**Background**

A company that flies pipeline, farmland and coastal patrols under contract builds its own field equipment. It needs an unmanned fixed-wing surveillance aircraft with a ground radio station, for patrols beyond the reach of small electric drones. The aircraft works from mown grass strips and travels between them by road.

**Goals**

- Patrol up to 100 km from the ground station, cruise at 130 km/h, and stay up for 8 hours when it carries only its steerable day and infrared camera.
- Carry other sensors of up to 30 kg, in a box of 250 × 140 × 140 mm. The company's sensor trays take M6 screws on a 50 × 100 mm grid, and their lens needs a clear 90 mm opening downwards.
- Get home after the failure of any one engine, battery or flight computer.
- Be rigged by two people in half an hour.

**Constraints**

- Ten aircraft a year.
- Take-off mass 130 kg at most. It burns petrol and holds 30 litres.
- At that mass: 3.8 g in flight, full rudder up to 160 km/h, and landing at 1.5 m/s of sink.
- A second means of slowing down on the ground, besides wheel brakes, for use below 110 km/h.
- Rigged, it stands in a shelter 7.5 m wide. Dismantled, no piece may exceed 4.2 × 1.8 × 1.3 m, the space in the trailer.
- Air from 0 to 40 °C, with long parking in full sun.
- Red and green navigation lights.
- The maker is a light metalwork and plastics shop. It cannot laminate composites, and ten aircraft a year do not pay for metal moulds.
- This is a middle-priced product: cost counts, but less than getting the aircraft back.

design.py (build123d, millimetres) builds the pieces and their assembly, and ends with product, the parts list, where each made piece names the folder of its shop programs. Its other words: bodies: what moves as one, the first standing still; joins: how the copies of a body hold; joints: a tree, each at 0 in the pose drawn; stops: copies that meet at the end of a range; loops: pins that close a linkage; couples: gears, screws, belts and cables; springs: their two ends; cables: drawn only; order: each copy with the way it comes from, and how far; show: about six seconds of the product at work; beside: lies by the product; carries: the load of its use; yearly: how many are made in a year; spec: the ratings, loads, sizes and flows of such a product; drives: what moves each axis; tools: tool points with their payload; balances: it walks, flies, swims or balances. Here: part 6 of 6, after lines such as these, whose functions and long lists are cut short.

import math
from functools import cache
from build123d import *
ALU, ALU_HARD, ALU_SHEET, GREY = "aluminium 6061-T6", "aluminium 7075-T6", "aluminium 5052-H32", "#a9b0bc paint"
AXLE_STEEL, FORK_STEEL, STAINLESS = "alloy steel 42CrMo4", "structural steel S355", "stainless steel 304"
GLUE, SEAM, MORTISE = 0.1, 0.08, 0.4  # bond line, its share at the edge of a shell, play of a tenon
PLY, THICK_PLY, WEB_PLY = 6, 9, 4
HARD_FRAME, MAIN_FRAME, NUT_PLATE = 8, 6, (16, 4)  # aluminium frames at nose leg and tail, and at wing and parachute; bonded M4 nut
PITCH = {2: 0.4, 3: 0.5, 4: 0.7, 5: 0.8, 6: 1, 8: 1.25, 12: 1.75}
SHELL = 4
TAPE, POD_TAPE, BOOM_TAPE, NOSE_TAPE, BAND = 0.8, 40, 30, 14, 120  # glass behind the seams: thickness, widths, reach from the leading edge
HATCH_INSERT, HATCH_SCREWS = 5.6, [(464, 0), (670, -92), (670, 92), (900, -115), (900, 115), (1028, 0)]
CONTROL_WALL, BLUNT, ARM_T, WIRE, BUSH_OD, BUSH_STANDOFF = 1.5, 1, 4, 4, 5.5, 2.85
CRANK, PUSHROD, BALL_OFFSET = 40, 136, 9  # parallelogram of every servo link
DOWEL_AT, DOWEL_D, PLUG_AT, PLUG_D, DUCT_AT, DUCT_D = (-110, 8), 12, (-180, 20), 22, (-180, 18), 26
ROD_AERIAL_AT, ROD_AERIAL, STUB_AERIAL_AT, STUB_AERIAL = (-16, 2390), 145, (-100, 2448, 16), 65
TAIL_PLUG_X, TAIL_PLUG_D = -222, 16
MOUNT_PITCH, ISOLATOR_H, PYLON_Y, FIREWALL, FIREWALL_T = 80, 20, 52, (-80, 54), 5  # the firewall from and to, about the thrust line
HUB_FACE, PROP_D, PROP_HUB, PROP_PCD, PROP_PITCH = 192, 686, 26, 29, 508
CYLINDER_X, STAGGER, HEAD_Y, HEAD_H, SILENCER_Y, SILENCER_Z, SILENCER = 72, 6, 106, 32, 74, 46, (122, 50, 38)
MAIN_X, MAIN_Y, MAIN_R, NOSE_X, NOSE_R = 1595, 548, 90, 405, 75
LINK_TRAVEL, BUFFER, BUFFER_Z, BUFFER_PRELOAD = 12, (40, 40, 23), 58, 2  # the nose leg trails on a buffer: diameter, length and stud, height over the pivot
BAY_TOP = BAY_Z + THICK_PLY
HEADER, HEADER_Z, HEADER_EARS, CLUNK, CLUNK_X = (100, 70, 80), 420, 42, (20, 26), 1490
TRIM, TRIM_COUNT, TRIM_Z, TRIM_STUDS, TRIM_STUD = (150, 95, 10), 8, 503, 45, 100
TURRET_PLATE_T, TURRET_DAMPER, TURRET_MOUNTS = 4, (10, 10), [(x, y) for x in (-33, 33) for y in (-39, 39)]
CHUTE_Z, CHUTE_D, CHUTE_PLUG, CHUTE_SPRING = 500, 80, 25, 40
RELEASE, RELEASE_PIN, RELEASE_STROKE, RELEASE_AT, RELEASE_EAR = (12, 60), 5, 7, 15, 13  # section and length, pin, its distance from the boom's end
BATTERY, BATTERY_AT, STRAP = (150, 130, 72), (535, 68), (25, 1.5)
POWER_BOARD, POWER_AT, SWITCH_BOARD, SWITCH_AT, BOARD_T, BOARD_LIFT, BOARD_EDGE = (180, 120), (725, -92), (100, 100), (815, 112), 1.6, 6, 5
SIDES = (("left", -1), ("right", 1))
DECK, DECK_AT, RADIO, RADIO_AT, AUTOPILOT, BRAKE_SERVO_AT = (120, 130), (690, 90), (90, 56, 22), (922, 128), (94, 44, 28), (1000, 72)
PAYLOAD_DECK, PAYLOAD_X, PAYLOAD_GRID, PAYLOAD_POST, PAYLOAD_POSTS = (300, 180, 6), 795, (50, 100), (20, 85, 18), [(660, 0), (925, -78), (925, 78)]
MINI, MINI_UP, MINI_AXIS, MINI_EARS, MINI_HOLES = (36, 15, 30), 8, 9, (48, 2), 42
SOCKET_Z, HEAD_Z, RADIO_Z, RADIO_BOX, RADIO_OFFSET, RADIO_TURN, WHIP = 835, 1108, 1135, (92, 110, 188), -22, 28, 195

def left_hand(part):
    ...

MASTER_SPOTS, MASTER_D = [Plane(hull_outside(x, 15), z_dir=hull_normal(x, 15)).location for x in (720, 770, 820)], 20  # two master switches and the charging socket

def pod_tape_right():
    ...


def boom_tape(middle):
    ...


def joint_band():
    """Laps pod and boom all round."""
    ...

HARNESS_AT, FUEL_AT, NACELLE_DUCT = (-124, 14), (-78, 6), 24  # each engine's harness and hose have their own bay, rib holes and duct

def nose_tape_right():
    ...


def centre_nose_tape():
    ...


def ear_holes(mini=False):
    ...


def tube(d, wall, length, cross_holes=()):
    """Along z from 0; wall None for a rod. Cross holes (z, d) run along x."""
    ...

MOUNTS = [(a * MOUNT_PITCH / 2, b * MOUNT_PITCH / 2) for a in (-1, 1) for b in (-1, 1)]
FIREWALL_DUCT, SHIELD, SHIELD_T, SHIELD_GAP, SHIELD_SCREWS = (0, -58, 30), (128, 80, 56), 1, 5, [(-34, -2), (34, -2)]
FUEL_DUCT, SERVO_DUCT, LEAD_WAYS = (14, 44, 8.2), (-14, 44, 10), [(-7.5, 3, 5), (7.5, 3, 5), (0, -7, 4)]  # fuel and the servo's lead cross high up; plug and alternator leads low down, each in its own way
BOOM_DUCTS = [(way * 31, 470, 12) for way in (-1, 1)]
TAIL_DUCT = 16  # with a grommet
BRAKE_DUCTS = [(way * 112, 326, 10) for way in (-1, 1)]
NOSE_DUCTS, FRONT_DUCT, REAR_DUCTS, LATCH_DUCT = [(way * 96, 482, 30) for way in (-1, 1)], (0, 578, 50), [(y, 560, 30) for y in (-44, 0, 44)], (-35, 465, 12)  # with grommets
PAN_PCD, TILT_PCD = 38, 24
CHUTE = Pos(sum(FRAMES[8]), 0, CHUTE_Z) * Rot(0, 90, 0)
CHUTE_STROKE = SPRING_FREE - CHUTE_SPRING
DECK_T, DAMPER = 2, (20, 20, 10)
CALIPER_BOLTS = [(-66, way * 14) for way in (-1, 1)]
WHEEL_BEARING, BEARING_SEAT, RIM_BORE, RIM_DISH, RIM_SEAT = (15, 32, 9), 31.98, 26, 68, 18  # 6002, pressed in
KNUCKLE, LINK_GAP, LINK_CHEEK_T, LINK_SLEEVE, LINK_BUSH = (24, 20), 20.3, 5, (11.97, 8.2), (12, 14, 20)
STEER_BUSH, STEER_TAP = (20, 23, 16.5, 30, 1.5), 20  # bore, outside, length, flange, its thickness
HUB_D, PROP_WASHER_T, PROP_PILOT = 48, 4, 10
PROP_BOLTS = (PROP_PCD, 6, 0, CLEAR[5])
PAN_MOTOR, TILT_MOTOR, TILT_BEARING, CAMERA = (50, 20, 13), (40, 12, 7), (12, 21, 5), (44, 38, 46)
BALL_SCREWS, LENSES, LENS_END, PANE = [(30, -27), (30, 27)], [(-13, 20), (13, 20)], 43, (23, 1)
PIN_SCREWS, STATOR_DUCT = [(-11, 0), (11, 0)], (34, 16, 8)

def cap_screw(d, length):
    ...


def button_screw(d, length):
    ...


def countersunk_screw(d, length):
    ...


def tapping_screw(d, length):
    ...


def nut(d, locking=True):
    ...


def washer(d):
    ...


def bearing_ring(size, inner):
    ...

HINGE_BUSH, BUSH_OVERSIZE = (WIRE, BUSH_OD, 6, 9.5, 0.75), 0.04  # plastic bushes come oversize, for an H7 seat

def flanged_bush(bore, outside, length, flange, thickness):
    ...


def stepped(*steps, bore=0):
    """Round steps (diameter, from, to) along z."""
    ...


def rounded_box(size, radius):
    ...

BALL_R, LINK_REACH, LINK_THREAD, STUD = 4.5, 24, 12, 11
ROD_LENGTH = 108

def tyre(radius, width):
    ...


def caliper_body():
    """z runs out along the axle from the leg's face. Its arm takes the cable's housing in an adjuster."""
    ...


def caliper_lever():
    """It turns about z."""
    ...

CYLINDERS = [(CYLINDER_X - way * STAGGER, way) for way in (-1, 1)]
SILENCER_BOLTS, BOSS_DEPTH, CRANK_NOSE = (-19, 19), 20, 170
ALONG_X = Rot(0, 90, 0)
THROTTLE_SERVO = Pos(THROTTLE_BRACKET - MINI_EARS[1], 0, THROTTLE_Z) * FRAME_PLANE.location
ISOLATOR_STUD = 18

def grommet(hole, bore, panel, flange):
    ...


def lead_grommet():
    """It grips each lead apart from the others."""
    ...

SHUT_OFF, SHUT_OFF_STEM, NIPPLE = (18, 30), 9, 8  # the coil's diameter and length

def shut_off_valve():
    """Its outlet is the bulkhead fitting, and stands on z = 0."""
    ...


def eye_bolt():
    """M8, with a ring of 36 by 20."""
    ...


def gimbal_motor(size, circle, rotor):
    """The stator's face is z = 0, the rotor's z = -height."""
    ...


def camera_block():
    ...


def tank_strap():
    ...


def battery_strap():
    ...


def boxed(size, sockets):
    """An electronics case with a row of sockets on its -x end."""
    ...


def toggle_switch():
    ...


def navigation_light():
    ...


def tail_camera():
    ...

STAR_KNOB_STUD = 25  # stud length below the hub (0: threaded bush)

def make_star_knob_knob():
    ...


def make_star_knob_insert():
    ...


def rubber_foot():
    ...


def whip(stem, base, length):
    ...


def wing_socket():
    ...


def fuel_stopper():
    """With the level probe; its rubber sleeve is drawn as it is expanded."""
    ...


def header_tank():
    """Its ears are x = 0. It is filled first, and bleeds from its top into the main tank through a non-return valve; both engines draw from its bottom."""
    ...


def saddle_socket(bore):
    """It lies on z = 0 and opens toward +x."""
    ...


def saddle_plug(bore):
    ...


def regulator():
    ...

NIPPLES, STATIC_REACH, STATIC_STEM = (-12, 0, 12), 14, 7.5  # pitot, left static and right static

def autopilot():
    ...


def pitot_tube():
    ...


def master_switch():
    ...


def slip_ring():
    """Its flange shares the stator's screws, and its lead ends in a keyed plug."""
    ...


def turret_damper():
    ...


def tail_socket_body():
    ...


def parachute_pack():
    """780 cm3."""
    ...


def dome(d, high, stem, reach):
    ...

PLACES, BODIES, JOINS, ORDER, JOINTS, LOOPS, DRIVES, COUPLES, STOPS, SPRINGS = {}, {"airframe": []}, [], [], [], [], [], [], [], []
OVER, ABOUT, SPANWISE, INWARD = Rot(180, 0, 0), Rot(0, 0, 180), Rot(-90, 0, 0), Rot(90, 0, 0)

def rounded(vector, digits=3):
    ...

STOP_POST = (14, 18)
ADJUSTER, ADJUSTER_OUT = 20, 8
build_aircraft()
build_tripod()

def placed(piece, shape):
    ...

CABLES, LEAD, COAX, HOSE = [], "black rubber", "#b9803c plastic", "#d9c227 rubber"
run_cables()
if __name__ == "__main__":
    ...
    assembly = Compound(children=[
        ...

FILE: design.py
        *placed("Hinge bush", flanged_bush(*HINGE_BUSH)),  # Hinge bush
        *placed("Steering bush", flanged_bush(*STEER_BUSH)),  # Steering bush
        *placed("Link bush", tube(LINK_BUSH[1] + BUSH_OVERSIZE, (LINK_BUSH[1] + BUSH_OVERSIZE - LINK_BUSH[0]) / 2 - 0.01, LINK_BUSH[2])),  # Link bush
        *placed("Buffer", stepped((8, -BUFFER[2], 0), (BUFFER[0], 0, BUFFER[1]))),  # Buffer
        *placed("Stop post", tube(STOP_POST[0], 2.8, STOP_POST[1])),  # Stop post
        *placed("Main tyre", tyre(MAIN_R, 50)),  # Main tyre
        *placed("Nose tyre", tyre(NOSE_R, 46)),  # Nose tyre
        *placed("Wheel bearing outer", bearing_ring(WHEEL_BEARING, False)),  # Wheel bearing outer
        *placed("Wheel bearing inner", bearing_ring(WHEEL_BEARING, True)),  # Wheel bearing inner
        *placed("Caliper left", left_hand(caliper_body())),  # Caliper left
        *placed("Caliper right", caliper_body()),  # Caliper right
        *placed("Caliper lever", caliper_lever()),  # Caliper lever
        *placed("Pan stator", gimbal_motor(PAN_MOTOR, PAN_PCD, False)),  # Pan stator
        *placed("Pan rotor", gimbal_motor(PAN_MOTOR, PAN_PCD, True)),  # Pan rotor
        *placed("Tilt stator", gimbal_motor(TILT_MOTOR, TILT_PCD, False)),  # Tilt stator
        *placed("Tilt rotor", gimbal_motor(TILT_MOTOR, TILT_PCD, True)),  # Tilt rotor
        *placed("Tilt bearing outer", bearing_ring(TILT_BEARING, False)),  # Tilt bearing outer
        *placed("Tilt bearing inner", bearing_ring(TILT_BEARING, True)),  # Tilt bearing inner
        *placed("Slip ring", slip_ring()),  # Slip ring
        *placed("Turret damper", turret_damper()),  # Turret damper
        *placed("Day window", tube(PANE[0], None, PANE[1])),  # Day window
        *placed("Infrared window", tube(PANE[0], None, PANE[1])),  # Infrared window
        *placed("Camera", camera_block()),  # Camera
        *placed("Tail camera", tail_camera()),  # Tail camera
        *placed("Battery", boxed(BATTERY, 4)),  # Battery
        *placed("Regulator", regulator()),  # Regulator
        *placed("Master switch", master_switch()),  # Master switch
        *placed("Charging socket", dome(26, 6, MASTER_D, 30)),  # Charging socket
        *placed("Panel nut", tube(MASTER_D + 5, 2.5, 4)),  # Panel nut
        *placed("Battery strap", battery_strap()),  # Battery strap
        *placed("Tank strap", tank_strap()),  # Tank strap
        *placed("Fuel stopper", fuel_stopper()),  # Fuel stopper
        *placed("Clunk", stepped((CLUNK[0], 0, CLUNK[1] - 8), (5, CLUNK[1] - 8, CLUNK[1]))),  # Clunk
        *placed("Header tank", header_tank()),  # Header tank
        *placed("Fuel socket", saddle_socket(10)),  # Fuel socket
        *placed("Fuel plug", saddle_plug(10)),  # Fuel plug
        *placed("Harness socket", saddle_socket(16)),  # Harness socket
        *placed("Harness plug", saddle_plug(16)),  # Harness plug
        *placed("Board spacer", tube(7, 1.9, BOARD_LIFT)),  # Board spacer
        *placed("Damper", rounded_box(DAMPER, 2)),  # Damper
        *placed("Autopilot", autopilot()),  # Autopilot
        *placed("Radio", boxed(RADIO, 4)),  # Radio
        *placed("Satellite aerial", dome(36, 9, 10, 10)),  # Satellite aerial
        *placed("Safety switch", toggle_switch()),  # Safety switch
        *placed("Switch nut", tube(9, 1.5, 1.6)),  # Switch nut
        *placed("Pitot tube", pitot_tube()),  # Pitot tube
        *placed("Static port", stepped((3, -STATIC_REACH, -STATIC_STEM), (6, -STATIC_STEM, 0), (12, 0, 0.5), bore=1)),  # Static port
        *placed("Wing plug", stepped((26, -14, -PLY), (PLUG_D, -PLY, 0), (15, 0, 14))),  # Wing plug
        *placed("Wing socket", wing_socket()),  # Wing socket
        *placed("Tail plug", stepped((20, -12, -PLY), (TAIL_PLUG_D, -PLY, 0), (10.5, 0, 10))),  # Tail plug
        *placed("Cuff socket", tail_socket_body()),  # Cuff socket
        *placed("Red light", navigation_light()),  # Red light
        *placed("Green light", navigation_light()),  # Green light
        *placed("Rod aerial", whip(8, 13, ROD_AERIAL)),  # Rod aerial
        *placed("Stub aerial", whip(8, 12, STUB_AERIAL)),  # Stub aerial
        *placed("Parachute", parachute_pack()),  # Parachute
        *placed("Shield spacer", tube(8, 1.85, SHIELD_GAP)),  # Shield spacer
        *placed("Firewall grommet", lead_grommet()),  # Firewall grommet
        *placed("Servo grommet", grommet(SERVO_DUCT[2], 3, FIREWALL_T, 11.5)),  # Servo grommet
        *placed("Shut-off valve", shut_off_valve()),  # Shut-off valve
        *placed("Valve nut", tube(12, 2, 3)),  # Valve nut
        *placed("Tail grommet", grommet(TAIL_DUCT, BOOM_DUCTS[0][2], HARD_FRAME, 18)),  # Tail grommet
        *placed("Nose grommet", grommet(NOSE_DUCTS[0][2], 24, HARD_FRAME, 35)),  # Nose grommet
        *placed("Frame grommet", grommet(REAR_DUCTS[0][2], 24, MAIN_FRAME, 35)),  # Frame grommet
        *placed("Harness grommet", grommet(FRONT_DUCT[2], 42, MAIN_FRAME, 56)),  # Harness grommet
        *placed("Latch grommet", grommet(LATCH_DUCT[2], 8, MAIN_FRAME, 14)),  # Latch grommet
        *placed("Brake grommet", grommet(BRAKE_DUCTS[0][2], 6, MAIN_FRAME, 11.5)),  # Brake grommet
        *placed("Turret grommet", grommet(STATOR_DUCT[2], 4, TURRET_PLATE_T, 9)),  # Turret grommet
        *placed("Duct grommet", tube(NACELLE_DUCT - 2 * GLUE, 2.4, 14)),  # Duct grommet
        *placed("Bolt patch", stepped((28, 0, 0.3))),  # Bolt patch
        *placed("Pod tape left", left_hand(pod_tape_right())),  # Pod tape left
        *placed("Pod tape right", pod_tape_right()),  # Pod tape right
        *placed("Boom tape top", boom_tape(90)),  # Boom tape top
        *placed("Boom tape bottom", boom_tape(-90)),  # Boom tape bottom
        *placed("Joint band", joint_band()),  # Joint band
        *placed("Nose tape left", left_hand(nose_tape_right())),  # Nose tape left
        *placed("Nose tape right", nose_tape_right()),  # Nose tape right
        *placed("Centre nose tape", centre_nose_tape()),  # Centre nose tape
        *placed("Eye bolt", eye_bolt()),  # Eye bolt
        *placed("Cable stop", stepped((6, -ADJUSTER, 0), (9, 0, 6), bore=4.2)),  # Cable stop
        *placed("Fuel valve", dome(20, 3, 10, 18)),  # Fuel valve
        *placed("Fuel vent", stepped((6, -14, 0), (12, 0, 2), (6, 2, 10), bore=3)),  # Fuel vent
        *placed("Hatch insert", tube(HATCH_INSERT, 0.8, SHELL)),  # Hatch insert
        *placed("Knob grip", make_star_knob_knob()),  # Knob grip
        *placed("Knob stud", make_star_knob_insert()),  # Knob stud
        *placed("Rubber foot", rubber_foot()),  # Rubber foot
        *placed("Whip aerial", whip(10, 14, WHIP)),  # Whip aerial
        *placed("Vent", dome(40, 6, 20, 8)),  # Vent
        *placed("Cable gland", stepped((12, -8, 0), (18, 0, 8), (14, 8, 20), bore=6.2)),  # Cable gland
        *placed("Button screw M4x6", button_screw(4, 6)),  # Button screw M4x6
        *placed("Button screw M4x8", button_screw(4, 8)),  # Button screw M4x8
        *placed("Button screw M4x12", button_screw(4, 12)),  # Button screw M4x12
        *placed("Button screw M5x12", button_screw(5, 12)),  # Button screw M5x12
        *placed("Button screw M5x20", button_screw(5, 20)),  # Button screw M5x20
        *placed("Button screw M6x12", button_screw(6, 12)),  # Button screw M6x12
        *placed("Button screw M6x20", button_screw(6, 20)),  # Button screw M6x20
        *placed("Countersunk screw M6x25", countersunk_screw(6, 25)),  # Countersunk screw M6x25
        *placed("Countersunk screw M8x25", countersunk_screw(8, 25)),  # Countersunk screw M8x25
        *placed("Lock nut M3", nut(3)),  # Lock nut M3
        *placed("Lock nut M4", nut(4)),  # Lock nut M4
        *placed("Lock nut M5", nut(5)),  # Lock nut M5
        *placed("Lock nut M6", nut(6)),  # Lock nut M6
        *placed("Lock nut M8", nut(8)),  # Lock nut M8
        *placed("Lock nut M12", nut(12)),  # Lock nut M12
        *placed("Nut M4", nut(4, locking=False)),  # Nut M4
        *placed("Nut M6", nut(6, locking=False)),  # Nut M6
        *placed("Nut M8", nut(8, locking=False)),  # Nut M8
        *placed("Screw 2.9x13", tapping_screw(2.9, 13)),  # Screw 2.9x13
        *placed("Screw 2.9x16", tapping_screw(2.9, 16)),  # Screw 2.9x16
        *placed("Screw 3.5x9.5", tapping_screw(3.5, 9.5)),  # Screw 3.5x9.5
        *placed("Screw 3.5x13", tapping_screw(3.5, 13)),  # Screw 3.5x13
        *placed("Screw 3.5x19", tapping_screw(3.5, 19)),  # Screw 3.5x19
        *placed("Screw M2x6", cap_screw(2, 6)),  # Screw M2x6
        *placed("Screw M3x6", cap_screw(3, 6)),  # Screw M3x6
        *placed("Screw M3x8", cap_screw(3, 8)),  # Screw M3x8
        *placed("Screw M3x10", cap_screw(3, 10)),  # Screw M3x10
        *placed("Screw M4x10", cap_screw(4, 10)),  # Screw M4x10
        *placed("Screw M4x12", cap_screw(4, 12)),  # Screw M4x12
        *placed("Screw M4x16", cap_screw(4, 16)),  # Screw M4x16
        *placed("Screw M4x30", cap_screw(4, 30)),  # Screw M4x30
        *placed("Screw M5x35", cap_screw(5, 35)),  # Screw M5x35
        *placed("Screw M5x40", cap_screw(5, 40)),  # Screw M5x40
        *placed("Screw M5x45", cap_screw(5, 45)),  # Screw M5x45
        *placed("Screw M5x50", cap_screw(5, 50)),  # Screw M5x50
        *placed("Screw M6x20", cap_screw(6, 20)),  # Screw M6x20
        *placed("Screw M6x25", cap_screw(6, 25)),  # Screw M6x25
        *placed("Screw M6x40", cap_screw(6, 40)),  # Screw M6x40
        *placed("Screw M6x50", cap_screw(6, 50)),  # Screw M6x50
        *placed("Screw M8x25", cap_screw(8, 25)),  # Screw M8x25
        *placed("Screw M8x45", cap_screw(8, 45)),  # Screw M8x45
        *placed("Screw M8x55", cap_screw(8, 55)),  # Screw M8x55
        *placed("Washer 3", washer(3)),  # Washer 3
        *placed("Washer 6", washer(6)),  # Washer 6
        *placed("Washer 8", washer(8)),  # Washer 8
    ])

MADE = [  # material, finish, pieces
    ("ABS", GREY, ["Pod top", "Pod bottom", "Boom left", "Boom right", "Centre top skin", "Centre bottom skin", "Top skin left", "Top skin right", "Bottom skin left",
        "Bottom skin right", "Tail skin a", "Tail skin b", "Flap shell a", "Flap shell b", "Aileron shell a", "Aileron shell b", "Ruddervator shell a",
        "Ruddervator shell b", "Tank cover"]),
    ("ABS", "#2b2e30 paint", ["Hatch"]),
    ("ASA", GREY, ["Wing tip left", "Wing tip right", "Nose cone"]),
    ("PA12", GREY, ["Nacelle", "Tail tip", "Tail cuff left", "Tail cuff right", "Tail cap", "Cover left", "Cover right", "Servo tray left", "Servo tray right",
        "Mudguard", "Yoke", "Ball motor half", "Ball bearing half"]),
    ("PA12", "white plastic", ["Wire funnel"]),
    ("acrylic", "clear", ["Belly window"]),
    ("PA6", "white plastic", ["Tilt pin"]),
    ("plywood", "birch", ["Root rib", "Inner rib", "Middle rib", "Outer rib", "Kink rib", "Tip rib", "Spar web", "Aft web", "Rear spar", "Centre rib", "Centre end rib", "Pylon rib",
        "Centre web", "Centre aft web", "Centre rear spar", "Flap root rib", "Flap end rib", "Aileron end rib", "Nose rib", "Ruddervator rib", "Tail middle rib", "Tail tip rib",
        "Tail rear spar", "Nose stiffener", "Panel stiffener", "Centre nose stiffener", "Centre front stiffener", "Centre middle stiffener", "Centre aft stiffener",
        "Flap middle rib", "Flap horn rib", "Aileron middle rib", "Aileron outer rib", "Aileron horn rib", "Ruddervator root rib", "Ruddervator middle rib",
        "Bay frame", "Joint frame", "Boom frame", "Keel frame", "Turret shelf", "Bay floor"]),
    (ALU_SHEET, GREY, ["Firewall"]),
    ("beech", "beech", ["Wing block", "Dowel block"]),
    (ALU_HARD, "aluminium", ["Top cap", "Bottom cap", "Centre top cap", "Centre bottom cap", "Joiner", "Tail spar", "Tail sleeve", "Gear plate"]),
    (ALU_HARD, GREY, ["Main leg left", "Main leg right"]),
    (ALU, "aluminium", ["Sleeve", "Hinge arm", "Tail hinge arm", "Horn", "Tail horn", "Wing dowel", "Tail dowel", "Tail socket", "Wing rail", "Keel tube", "Canister",
        "Deck", "Steering block", "Steering arm", "Rim half", "Disc carrier", "Axle spacer", "Prop washer", "Spinner", "Tray frame", "Tail root rib", "Nose frame",
        "Tail frame", "End frame", "Steering shelf", "Tank floor", "Sleeve packer", "Sleeve wedge", "Nut plate", "Payload post", "Payload deck",
        "Front wing frame", "Rear wing frame", "Spring frame", "Gear cleat", "Horn block", "Rim ring", "Turret plate", "Wing bush", "Pylon bush"]),
    (ALU_SHEET, "aluminium", ["Brake plate"]),
    (STAINLESS, "stainless steel", ["Hinge wire", "Tail hinge wire", "Brake disc", "Heat shield"]),
    (AXLE_STEEL, "blackened steel", ["Main axle", "Nose axle", "Link sleeve"]),
    (AXLE_STEEL, GREY, ["Nose leg", "Spindle"]),
    (FORK_STEEL, GREY, ["Fork crown", "Fork cheek", "Knuckle", "Link cheek", "Link pad"]),
    (FORK_STEEL, "zinc steel", ["Trim plate"]),
    ("spring steel", "steel", ["Parachute spring"]),
    ("HDPE", "white plastic", ["Tank"]),
    ("foam", "black rubber", ["Tank pad", "Lid gasket"]),
    ("FR4", "green plastic", ["Power board", "Changeover board"]),
    (ALU, "black paint", ["Mast", "Tripod leg", "Brace", "Head plate"]),
    (ALU_SHEET, "black paint", ["Radio bracket"]),
    ("PA12", "black plastic", ["Slider", "Spider", "Mast head"]),
    ("ASA", "white plastic", ["Radio box", "Radio lid"]),
]


def thread(place, d, length, male=False, pitch=None):
    return {"male": male, "d": d, "pitch": pitch or PITCH[d], "from": rounded(place.position), "to": rounded((place * Pos(0, 0, -length)).position)}


def bought(name, material, finish, grams, *threads, **more):
    return {"bought": name, "material": material, "finish": finish, "grams": grams, **({"threads": list(threads)} if threads else {}), **more}


def fastener(name):
    """The standard that a screw, nut or washer of that name is bought to."""
    kind, _, size = name.rpartition(" ")
    standards = {"Screw": "ISO4762" if size[0] == "M" else "TAPPING", "Button screw": "ISO7380", "Countersunk screw": "ISO10642", "Nut": "ISO4032", "Lock nut": "ISO10511", "Washer": "ISO7089"}
    return {"bought": f"{standards[kind]} {'M' * (kind == 'Washer')}{size}"} if kind in standards and size[-1].isdigit() else None


ENGINE = "two-stroke flat twin petrol motor 120 cm3, 8.5 kW, with carburettor and 300 W alternator"
SERVO_NAME, MINI_NAME = "brushless servo 24 V, 66 x 30, 8 N m, peak 14", "mini servo 24 V, 36 x 15, 0.8 N m, peak 1.4"
PAN_NAME, TILT_NAME = (f"hollow-shaft gimbal motor {size[0]} x {size[1]} with encoder and driver, 24 V, 0.2 N m" for size in (PAN_MOTOR, TILT_MOTOR))
STEER_NAME, RELEASE_NAME = "brushless servo 24 V, 66 x 30, 16 N m, peak 28, with slip clutch 20 N m and output encoder", "pin release actuator 24 V, 12 x 12 x 60, stroke 7, 80 N, peak 120, self-locking"
CALIPER_NAME, CONNECTOR_NAME = "cable disc brake caliper with return spring and housing stop", "keyed latching connector 16, 14 ways and coaxial, with mounting block"
COUPLING_NAME, TAPE_NAME = "self-sealing fuel coupling for 4 mm hose, FKM seals, with mounting block", f"glass and epoxy seam tape {TAPE} thick"
STEEL_LINK_NAME = "steel rod end M4 with ball stud, 1.5 kN"
KNOB_NAME, BLACK, METAL = "star knob 40, M8x25 stud, DIN 6336", "black plastic", "aluminium"
BOUGHT = {
    "Engine": bought(ENGINE, METAL, METAL, 2300, *(thread(Pos(0, *mount) * Rot(0, -90, 0), 6, BOSS_DEPTH) for mount in MOUNTS),
                     *(thread(Pos(x + offset, way * SILENCER_Y, SILENCER_Z), 5, 14) for x, way in CYLINDERS for offset in SILENCER_BOLTS),
                     *(thread(THROTTLE_SERVO * Pos(*hole, MINI_EARS[1]) * OVER, 2, 4) for hole in ear_holes(True))),
    "Crankshaft": bought(ENGINE, "steel", "steel", 850, *(thread(spot * Pos(0, 0, HUB_FACE), 5, 13) for spot in PolarLocations(PROP_PCD / 2, PROP_BOLTS[1])),
                         thread(Pos(0, 0, HUB_FACE + PROP_HUB + PROP_WASHER_T), 5, 13)),
    "Throttle shaft": bought(ENGINE, "brass", "brass", 12),
    "Cylinder head": bought(ENGINE, METAL, "#1f5fc4 paint", 170),
    "Plug cap": bought(ENGINE, "steel", "steel", 25),
    "Silencer": bought("box silencer with stack, for a 60 cm3 cylinder", METAL, "#dfe1dc paint", 190),
    "Isolator": bought("silicone buffer mount 25 x 20 M6, two studs 18 mm", "steel", "black rubber", 31,
                       thread(Pos(0, 0, ISOLATOR_STUD), 6, ISOLATOR_STUD, True), thread(Pos(0, 0, -ISOLATOR_H), 6, ISOLATOR_STUD, True)),
    "Shield spacer": bought("aluminium round spacer M4 x 5, plain, outside 8", METAL, METAL, 0.5),
    "Firewall grommet": bought("slit FKM rubber grommet for a 30 mm hole, three ways for leads of 5, 5 and 4, 5 mm panel", "rubber FKM", "black rubber", 11, flexible=True),
    "Servo grommet": bought("FKM rubber grommet for a 10 mm hole, 10 x 3, 5 mm panel", "rubber FKM", "black rubber", 0.8, flexible=True),
    "Shut-off valve": bought("petrol solenoid valve 24 V 3 W, normally closed, FKM seals, with M8 x 1 bulkhead outlet", "brass", "brass", 50, thread(Pos(0, 0, SHUT_OFF_STEM), 8, SHUT_OFF_STEM, True, 1)),
    "Valve nut": bought("panel nut M8 x 1", "brass", "brass", 1.5, thread(Pos(0, 0, 3), 8, 3, False, 1)),
    **{f"{kind} grommet": bought(f"rubber grommet for a {hole} mm hole, {hole} x {bore}, {panel} mm panel", "rubber NBR", "black rubber", grams, flexible=True)
       for kind, hole, bore, panel, grams in (("Nose", 30, 24, 8, 5), ("Frame", 30, 24, 6, 4), ("Harness", 50, 42, 6, 9), ("Latch", 12, 8, 6, 0.8),
                                              ("Brake", 10, 6, 6, 0.6), ("Turret", 8, 4, 4, 0.4))},
    **{piece: bought(f"{TAPE_NAME}, {width} wide", "glass fibre", "#d8dcc0 plastic", grams, flexible=True)
       for pieces, width, grams in ((["Pod tape left", "Pod tape right"], POD_TAPE, 83), (["Boom tape top", "Boom tape bottom"], BOOM_TAPE, 62), (["Joint band"], BAND, 105),
                                    (["Nose tape left", "Nose tape right"], 40, 128), (["Centre nose tape"], 40, 82)) for piece in pieces},
    "Tail grommet": bought("rubber grommet for a 16 mm hole, 16 x 12, flange 18, 8 mm panel", "rubber", "black rubber", 2, flexible=True),
    "Duct grommet": bought("rubber sleeve grommet 24 x 19 x 14", "rubber", "black rubber", 3),
    "Bolt patch": bought("self-adhesive vinyl patch 28", "PVC", "#a9b0bc plastic", 0.25),
    "Eye bolt": bought("eye bolt M8 DIN 580, 140 kg, stainless A2", STAINLESS, "stainless steel", 55, thread(Pos(), 8, 13, True)),
    "Cable stop": bought(f"brake cable adjuster M6 x {ADJUSTER}", "brass", "steel", 4, thread(Pos(), 6, ADJUSTER, True)),
    "Fuel valve": bought("self-closing fuelling valve 10", METAL, METAL, 9),
    "Fuel vent": bought("fuel vent fitting 6", METAL, METAL, 2),
    "Ignition": bought("twin capacitor-discharge ignition module 24 V 8 W", METAL, METAL, 170),  # the engine harness branches at its plugs
    "Propeller": bought("carbon pusher propeller 27 x 20", "carbon fibre", "#6b7078 paint", 260),
    "Servo": bought(SERVO_NAME, METAL, "black paint", 215),
    "Servo arm": bought(SERVO_NAME, METAL, METAL, 25),
    "Mini servo": bought(MINI_NAME, METAL, "black paint", 34),
    "Mini servo shaft": bought(MINI_NAME, "steel", "steel", 2),
    "Steering servo": bought(STEER_NAME, METAL, "black paint", 245),
    "Steering servo arm": bought(STEER_NAME, METAL, METAL, 45),
    "Release": bought(RELEASE_NAME, METAL, "black paint", 32),
    "Release pin": bought(RELEASE_NAME, "steel", "steel", 2),
    "Spring rod": bought("override spring strut M4, 400 N rising to 500 N, 8 each way", "steel", "steel", 70, *(thread(Pos(0, 0, z), 4, 24, True) for z in (0, 24 - ROD_LENGTH))),
    "Trim stud": {"bought": f"ROD M8x{TRIM_STUD}"},
    "Link bush": bought("wrapped plain bush 12 x 14 x 20, PTFE lined", "steel", "steel", 6),
    "Buffer": bought("polyurethane buffer 40 x 40, M8 stud, 70 Shore A", "rubber", "black rubber", 80, thread(Pos(), 8, BUFFER[2], True)),
    "Stop post": bought("steel round spacer M8 x 18, plain, outside 14", "steel", "steel", 14),
    "Ball link": bought("ball link M4", "PA6", BLACK, 2, thread(Pos(LINK_REACH, 0, 0) * ALONG_X, 4, LINK_THREAD)),
    "Ball stud": bought("ball link M4", "steel", "steel", 5, thread(Pos(0, 0, ARM_T / 2 - BALL_OFFSET), 4, STUD, True)),
    "Steering link": bought(STEEL_LINK_NAME, "steel", "zinc steel", 10, thread(Pos(LINK_REACH, 0, 0) * ALONG_X, 4, LINK_THREAD)),
    "Steering stud": bought(STEEL_LINK_NAME, "steel", "steel", 5, thread(Pos(0, 0, ARM_T / 2 - BALL_OFFSET), 4, STUD, True)),
    "Pushrod": {"bought": f"ROD M4x{ROD_LENGTH}"},
    "Hinge bush": bought("flanged plain bush 4 x 5.5 x 6, flange 9.5, plastic", "acetal (POM)", BLACK, 0.15),
    "Steering bush": bought("flanged plain bush 20 x 23 x 16.5, flange 30, plastic", "acetal (POM)", BLACK, 3),
    "Main tyre": bought("pneumatic tyre 180 x 50 with tube", "rubber", "black rubber", 450),
    "Nose tyre": bought("pneumatic tyre 150 x 46 with tube", "rubber", "black rubber", 310),
    **{f"{kind} bearing {ring}": {"bought": f"BEARING {size}", "part": ring} for kind, size in (("Wheel", 6002), ("Tilt", 6801)) for ring in ("inner", "outer")},
    **{f"Caliper {side}": bought(CALIPER_NAME, METAL, "black paint", 195, *(thread(Pos(*spot) * OVER, 6, 13) for spot in CALIPER_BOLTS)) for side, _ in SIDES},
    "Caliper lever": bought(CALIPER_NAME, "steel", "steel", 20),
    **{f"{kind} stator": bought(name, METAL, "black paint", grams, *(thread(Pos(0, way * circle / 2, 0), 3, 5) for way in (-1, 1)))
       for kind, name, circle, grams in (("Pan", PAN_NAME, PAN_PCD, 70), ("Tilt", TILT_NAME, TILT_PCD, 32))},
    **{f"{kind} rotor": bought(name, METAL, "black paint", grams, *(thread(Pos(way * circle / 2, 0, -size[1]) * OVER, 3, 5) for way in (-1, 1)))
       for kind, name, circle, size, grams in (("Pan", PAN_NAME, PAN_PCD, PAN_MOTOR, 55), ("Tilt", TILT_NAME, TILT_PCD, TILT_MOTOR, 26))},
    "Slip ring": bought("capsule slip ring 12.5, 12 ways of 2 A, with keyed plug", "PC", BLACK, 14),
    "Turret damper": bought("silicone buffer mount 10 x 10 M3, stud and tapped hole", "steel", "black rubber", 3,
                            thread(Pos(0, 0, TURRET_DAMPER[1] + 12), 3, 12, True), thread(OVER, 3, 5)),
    "Day window": bought("glass window 23 x 1", "glass", "clear", 1),
    "Infrared window": bought("germanium window 23 x 1", "germanium", "dark grey paint", 2.2),
    "Camera": bought("day and infrared camera block with gyro stabilising controller, 24 V 6 W", METAL, "black paint", 190),
    "Tail camera": bought("bullet camera 24 V 2 W", METAL, "black paint", 35),
    "Battery": bought("lithium-ion pack 7S 25.2 V 20 Ah, with protection and thermistor", "PVC", "blue plastic", 2800),
    "Battery strap": bought("hook-and-loop strap 25", "fabric", "black fabric", 14, flexible=True),
    "Tank strap": bought("cam buckle strap 25", "fabric", "black fabric", 70, flexible=True),
    "Regulator": bought("alternator rectifier and charge regulator for 7S lithium-ion, 29 V 10 A limit, with ground supply input", METAL, METAL, 160),
    "Master switch": bought("battery master switch, two poles, 48 V 50 A, M20 bush", "PA6", "red plastic", 45, thread(Pos(), MASTER_D, 14, True, 1)),
    "Charging socket": bought("ground supply socket 32 V 20 A with cap, M20 bush", METAL, BLACK, 25, thread(Pos(), MASTER_D, 14, True, 1)),
    "Panel nut": bought("panel nut M20 x 1", "brass", "steel", 6, thread(Pos(0, 0, 4), MASTER_D, 4, False, 1)),
    "Fuel stopper": bought("expanding tank stopper 38 with fill, vent and feed tubes and level sensor 5 V", "rubber NBR", "black rubber", 120),
    "Clunk": bought("weighted felt clunk filter 20", "brass", "brass", 35),
    "Header tank": bought("air-trap header tank 0.45 litre with feed and fill ports, two bottom outlets and a top bleed with non-return valve", "HDPE", "white plastic", 125),
    **{f"Fuel {part}": bought(COUPLING_NAME, METAL, METAL, grams) for part, grams in (("socket", 35), ("plug", 10))},
    **{f"Harness {part}": bought(CONNECTOR_NAME, "PA6", BLACK, grams) for part, grams in (("socket", 28), ("plug", 18))},
    "Board spacer": bought("nylon spacer 3.2 x 7 x 6", "PA6", "white plastic", 0.2),
    "Damper": bought("self-adhesive damping pad 20 x 20 x 10", "silicone", "blue rubber", 4),
    "Autopilot": bought("autopilot with inertial sensors, barometer, airspeed sensor with two static inlets, three serial ports and satellite receiver, 5 V 3 W", METAL, "black paint", 110),
    "Radio": bought("data and video radio 900 MHz, point to multipoint, 24 V 10 W, with a powered camera input", METAL, METAL, 150),
    "Satellite aerial": bought("through-hole satellite aerial 36", "ASA", GREY, 22),
    "Safety switch": bought("toggle switch 28 V 5 A, 6 bush", "steel", "steel", 5, thread(Pos(0, 0, 5), 6, 8, True, 0.75)),
    "Switch nut": bought("knurled panel nut M6 x 0.75", "brass", "steel", 0.5, thread(Pos(0, 0, 1.6), 6, 1.6, False, 0.75)),
    "Pitot tube": bought("pitot tube 8, total pressure only", METAL, METAL, 9),
    "Static port": bought("flush static port 12, M6 x 0.75, with nipple", METAL, METAL, 0.8, thread(Pos(), 6, STATIC_STEM, True, 0.75)),
    "Wing plug": bought("keyed blind-mate plug 22, 12 ways of 13 A and coaxial", "PA6", BLACK, 16),
    "Wing socket": bought("keyed blind-mate socket 22, 12 ways of 13 A and coaxial", "PA6", BLACK, 14),
    "Tail plug": bought("keyed blind-mate plug 16, 4 ways of 5 A", "PA6", BLACK, 6),
    "Cuff socket": bought("keyed blind-mate socket 16, 4 ways of 5 A", "PA6", BLACK, 5),
    **{f"{colour.title()} light": bought(f"navigation light 24 V 2 W, {colour}", "PC", f"{colour} plastic", 20) for colour in ("red", "green")},
    "Rod aerial": bought("rod aerial 900 MHz, 50 ohm", "TPE", BLACK, 18),
    "Stub aerial": bought("stub aerial 900 MHz, 50 ohm", "TPE", "white plastic", 12),
    "Parachute": bought("braking parachute 1.2 m in its bag, with riser", "fabric", "red fabric", 330),
    "Knob grip": bought(KNOB_NAME, "PA6-GF30", BLACK, 16.5),
    "Knob stud": bought(KNOB_NAME, "zinc steel", "zinc steel", 15.3, thread(Pos(), 8, STAR_KNOB_STUD, True)),
    "Hatch insert": bought("knurled heat-set insert M4 x 4", "brass", "brass", 0.4, thread(Pos(0, 0, SHELL), 4, SHELL)),
    "Rubber foot": bought("rubber ferrule 28", "rubber", "black rubber", 20),
    "Whip aerial": bought("whip aerial 900 MHz, 50 ohm", "TPE", BLACK, 30),
    "Vent": bought("breather vent 20", "PA6", BLACK, 8),
    "Cable gland": bought("cable gland 12", "PA6", BLACK, 4),
}


def running(leg, move):
    """One leg of the checks before take-off, with both engines turning."""
    return {"move": {"left propeller": 720 * leg, "right propeller": 720 * leg, **move}, "seconds": 1.5, "steady": True}


product = {
    "name": "Surveillance aircraft",
    "yearly": 10,
    "pieces": {**{piece: {"folder": piece.lower().replace(" ", "_"), "material": material, "finish": finish} for material, finish, pieces in MADE for piece in pieces},
               **BOUGHT, **{name: fastener(name) for name in PLACES if fastener(name)}},
    "bodies": BODIES,
    "joins": JOINS,
    "joints": JOINTS,
    "loops": LOOPS,
    "couples": COUPLES,
    "stops": STOPS,
    "drives": DRIVES,
    "springs": [*SPRINGS, {"copy": "Parachute spring-1", "from": ["airframe", rounded(CHUTE.position)], "to": ["parachute", rounded((CHUTE * Pos(0, 0, CHUTE_SPRING)).position)]}],
    # Supply: two 25 V packs, each through its outside master switch, a 30 A fuse and an ideal diode onto one bus with a surge clamp.
    # Each alternator charges its pack through a regulator, 10 A at most; the ground supply socket feeds both regulators.
    # Three RS-485 buses, each with its own transceiver, supply fuse and surge clamp: left (wing, tail, engine, brake, latch), right (wing, tail, engine, brake, steering),
    # and auxiliary (payload, turret, the radios' set-up). Either side alone flies the aircraft: a servo that hears nothing centres itself, a throttle closes.
    # Each outlet hangs on its bus by two fusible resistors, so that a shorted pair or a device that is stuck sending leaves the others their commands.
    # Rails of the power board, each with its fuse, plug and cable; every servo has its own driver and position sensor, and talks both ways on the pair of its cable:
    #   wing, left and right      25 V 10 A  flap servo and two aileron servos, 3 A peak each, and the light; through the rail's connector and the blind-mate plug
    #   tail, left and right      25 V 5 A   ruddervator servo, through the blind-mate plug
    #   brake, left and right     25 V 5 A   brake servo
    #   engine, left and right    25 V 3 A   throttle servo; ignition and fuel valve through a normally open relay and an outside safety switch, either of which stops both; speed pulse back
    #   radio, left and right     25 V 2 A   the left takes the turret's video, the right feeds the tail camera; each has its wing tip's aerial, and the ground radio talks to both
    #   avionics, left and right  5 V 2 A    each from its own fuse and converter: one autopilot; either feeds the changeover board and the fuel level sensor, through their own fuses
    #   steering 5 A, latch 2 A, payload 5 A, turret 3 A (pan motor; through the slip ring, tilt motor and cameras)
    # Each autopilot has its own pitot in the nose, its own pair of static ports in the flanks and its own lead to a radio. Both read fuel level, engine speeds, pack voltages
    # and pack temperatures. Every line to an autopilot has its own series resistor, so that one without power loads nothing that the other needs.
    # The changeover board watches both heartbeats. It gives buses and relays to the second autopilot when the first stops, until the second hands back or stops; with neither, the relays drop.
    # The ground radio is fed by its cable from the ground post.
    "cables": CABLES,
    "order": ORDER,
    "beside": ["Rubber foot-1", "Rubber foot-2", "Rubber foot-3"],
    "balances": True,
    "tools": [{"on": "Payload deck-1", "at": [PAYLOAD_X, 0, BAY_TOP + PAYLOAD_POST[1] + PAYLOAD_DECK[2]], "payload_kg": 30}],
    "carries": [{"on": ["Payload deck-1"], "newtons": 295}, {"on": ["Tank-1"], "newtons": 220}],
    "show": [
        running(1, {"left throttle": 20, "right throttle": 20, "left brake": 40, "right brake": 40, "left aileron": 20, "right aileron": -20, "left ruddervator": 25, "right ruddervator": -25, "steering": 30, "pan": 120, "tilt": -45}),
        running(2, {"left aileron": -20, "right aileron": 20, "left ruddervator": -25, "right ruddervator": 25, "steering": -30, "pan": -120, "tilt": -90}),
        running(3, {"left throttle": 75, "right throttle": 75, "left brake": 0, "right brake": 0, "left aileron": 0, "right aileron": 0, "left flap": 35, "right flap": 35, "right ruddervator": -25, "steering": 0, "pan": 0, "tilt": -20}),
        running(4, {"left throttle": 0, "right throttle": 0, "left flap": 0, "right flap": 0, "left ruddervator": 0, "right ruddervator": 0, "tilt": 0,
                    "left wheel": -600, "right wheel": -600, "nose wheel": 720}),
        {"move": {"latch": RELEASE_STROKE, "left brake": 40, "right brake": 40}, "seconds": 0.4},
        {"move": {"parachute": CHUTE_STROKE}, "seconds": 0.4},
    ],
    "spec": {"grams": 98000, "volts": 25},
}
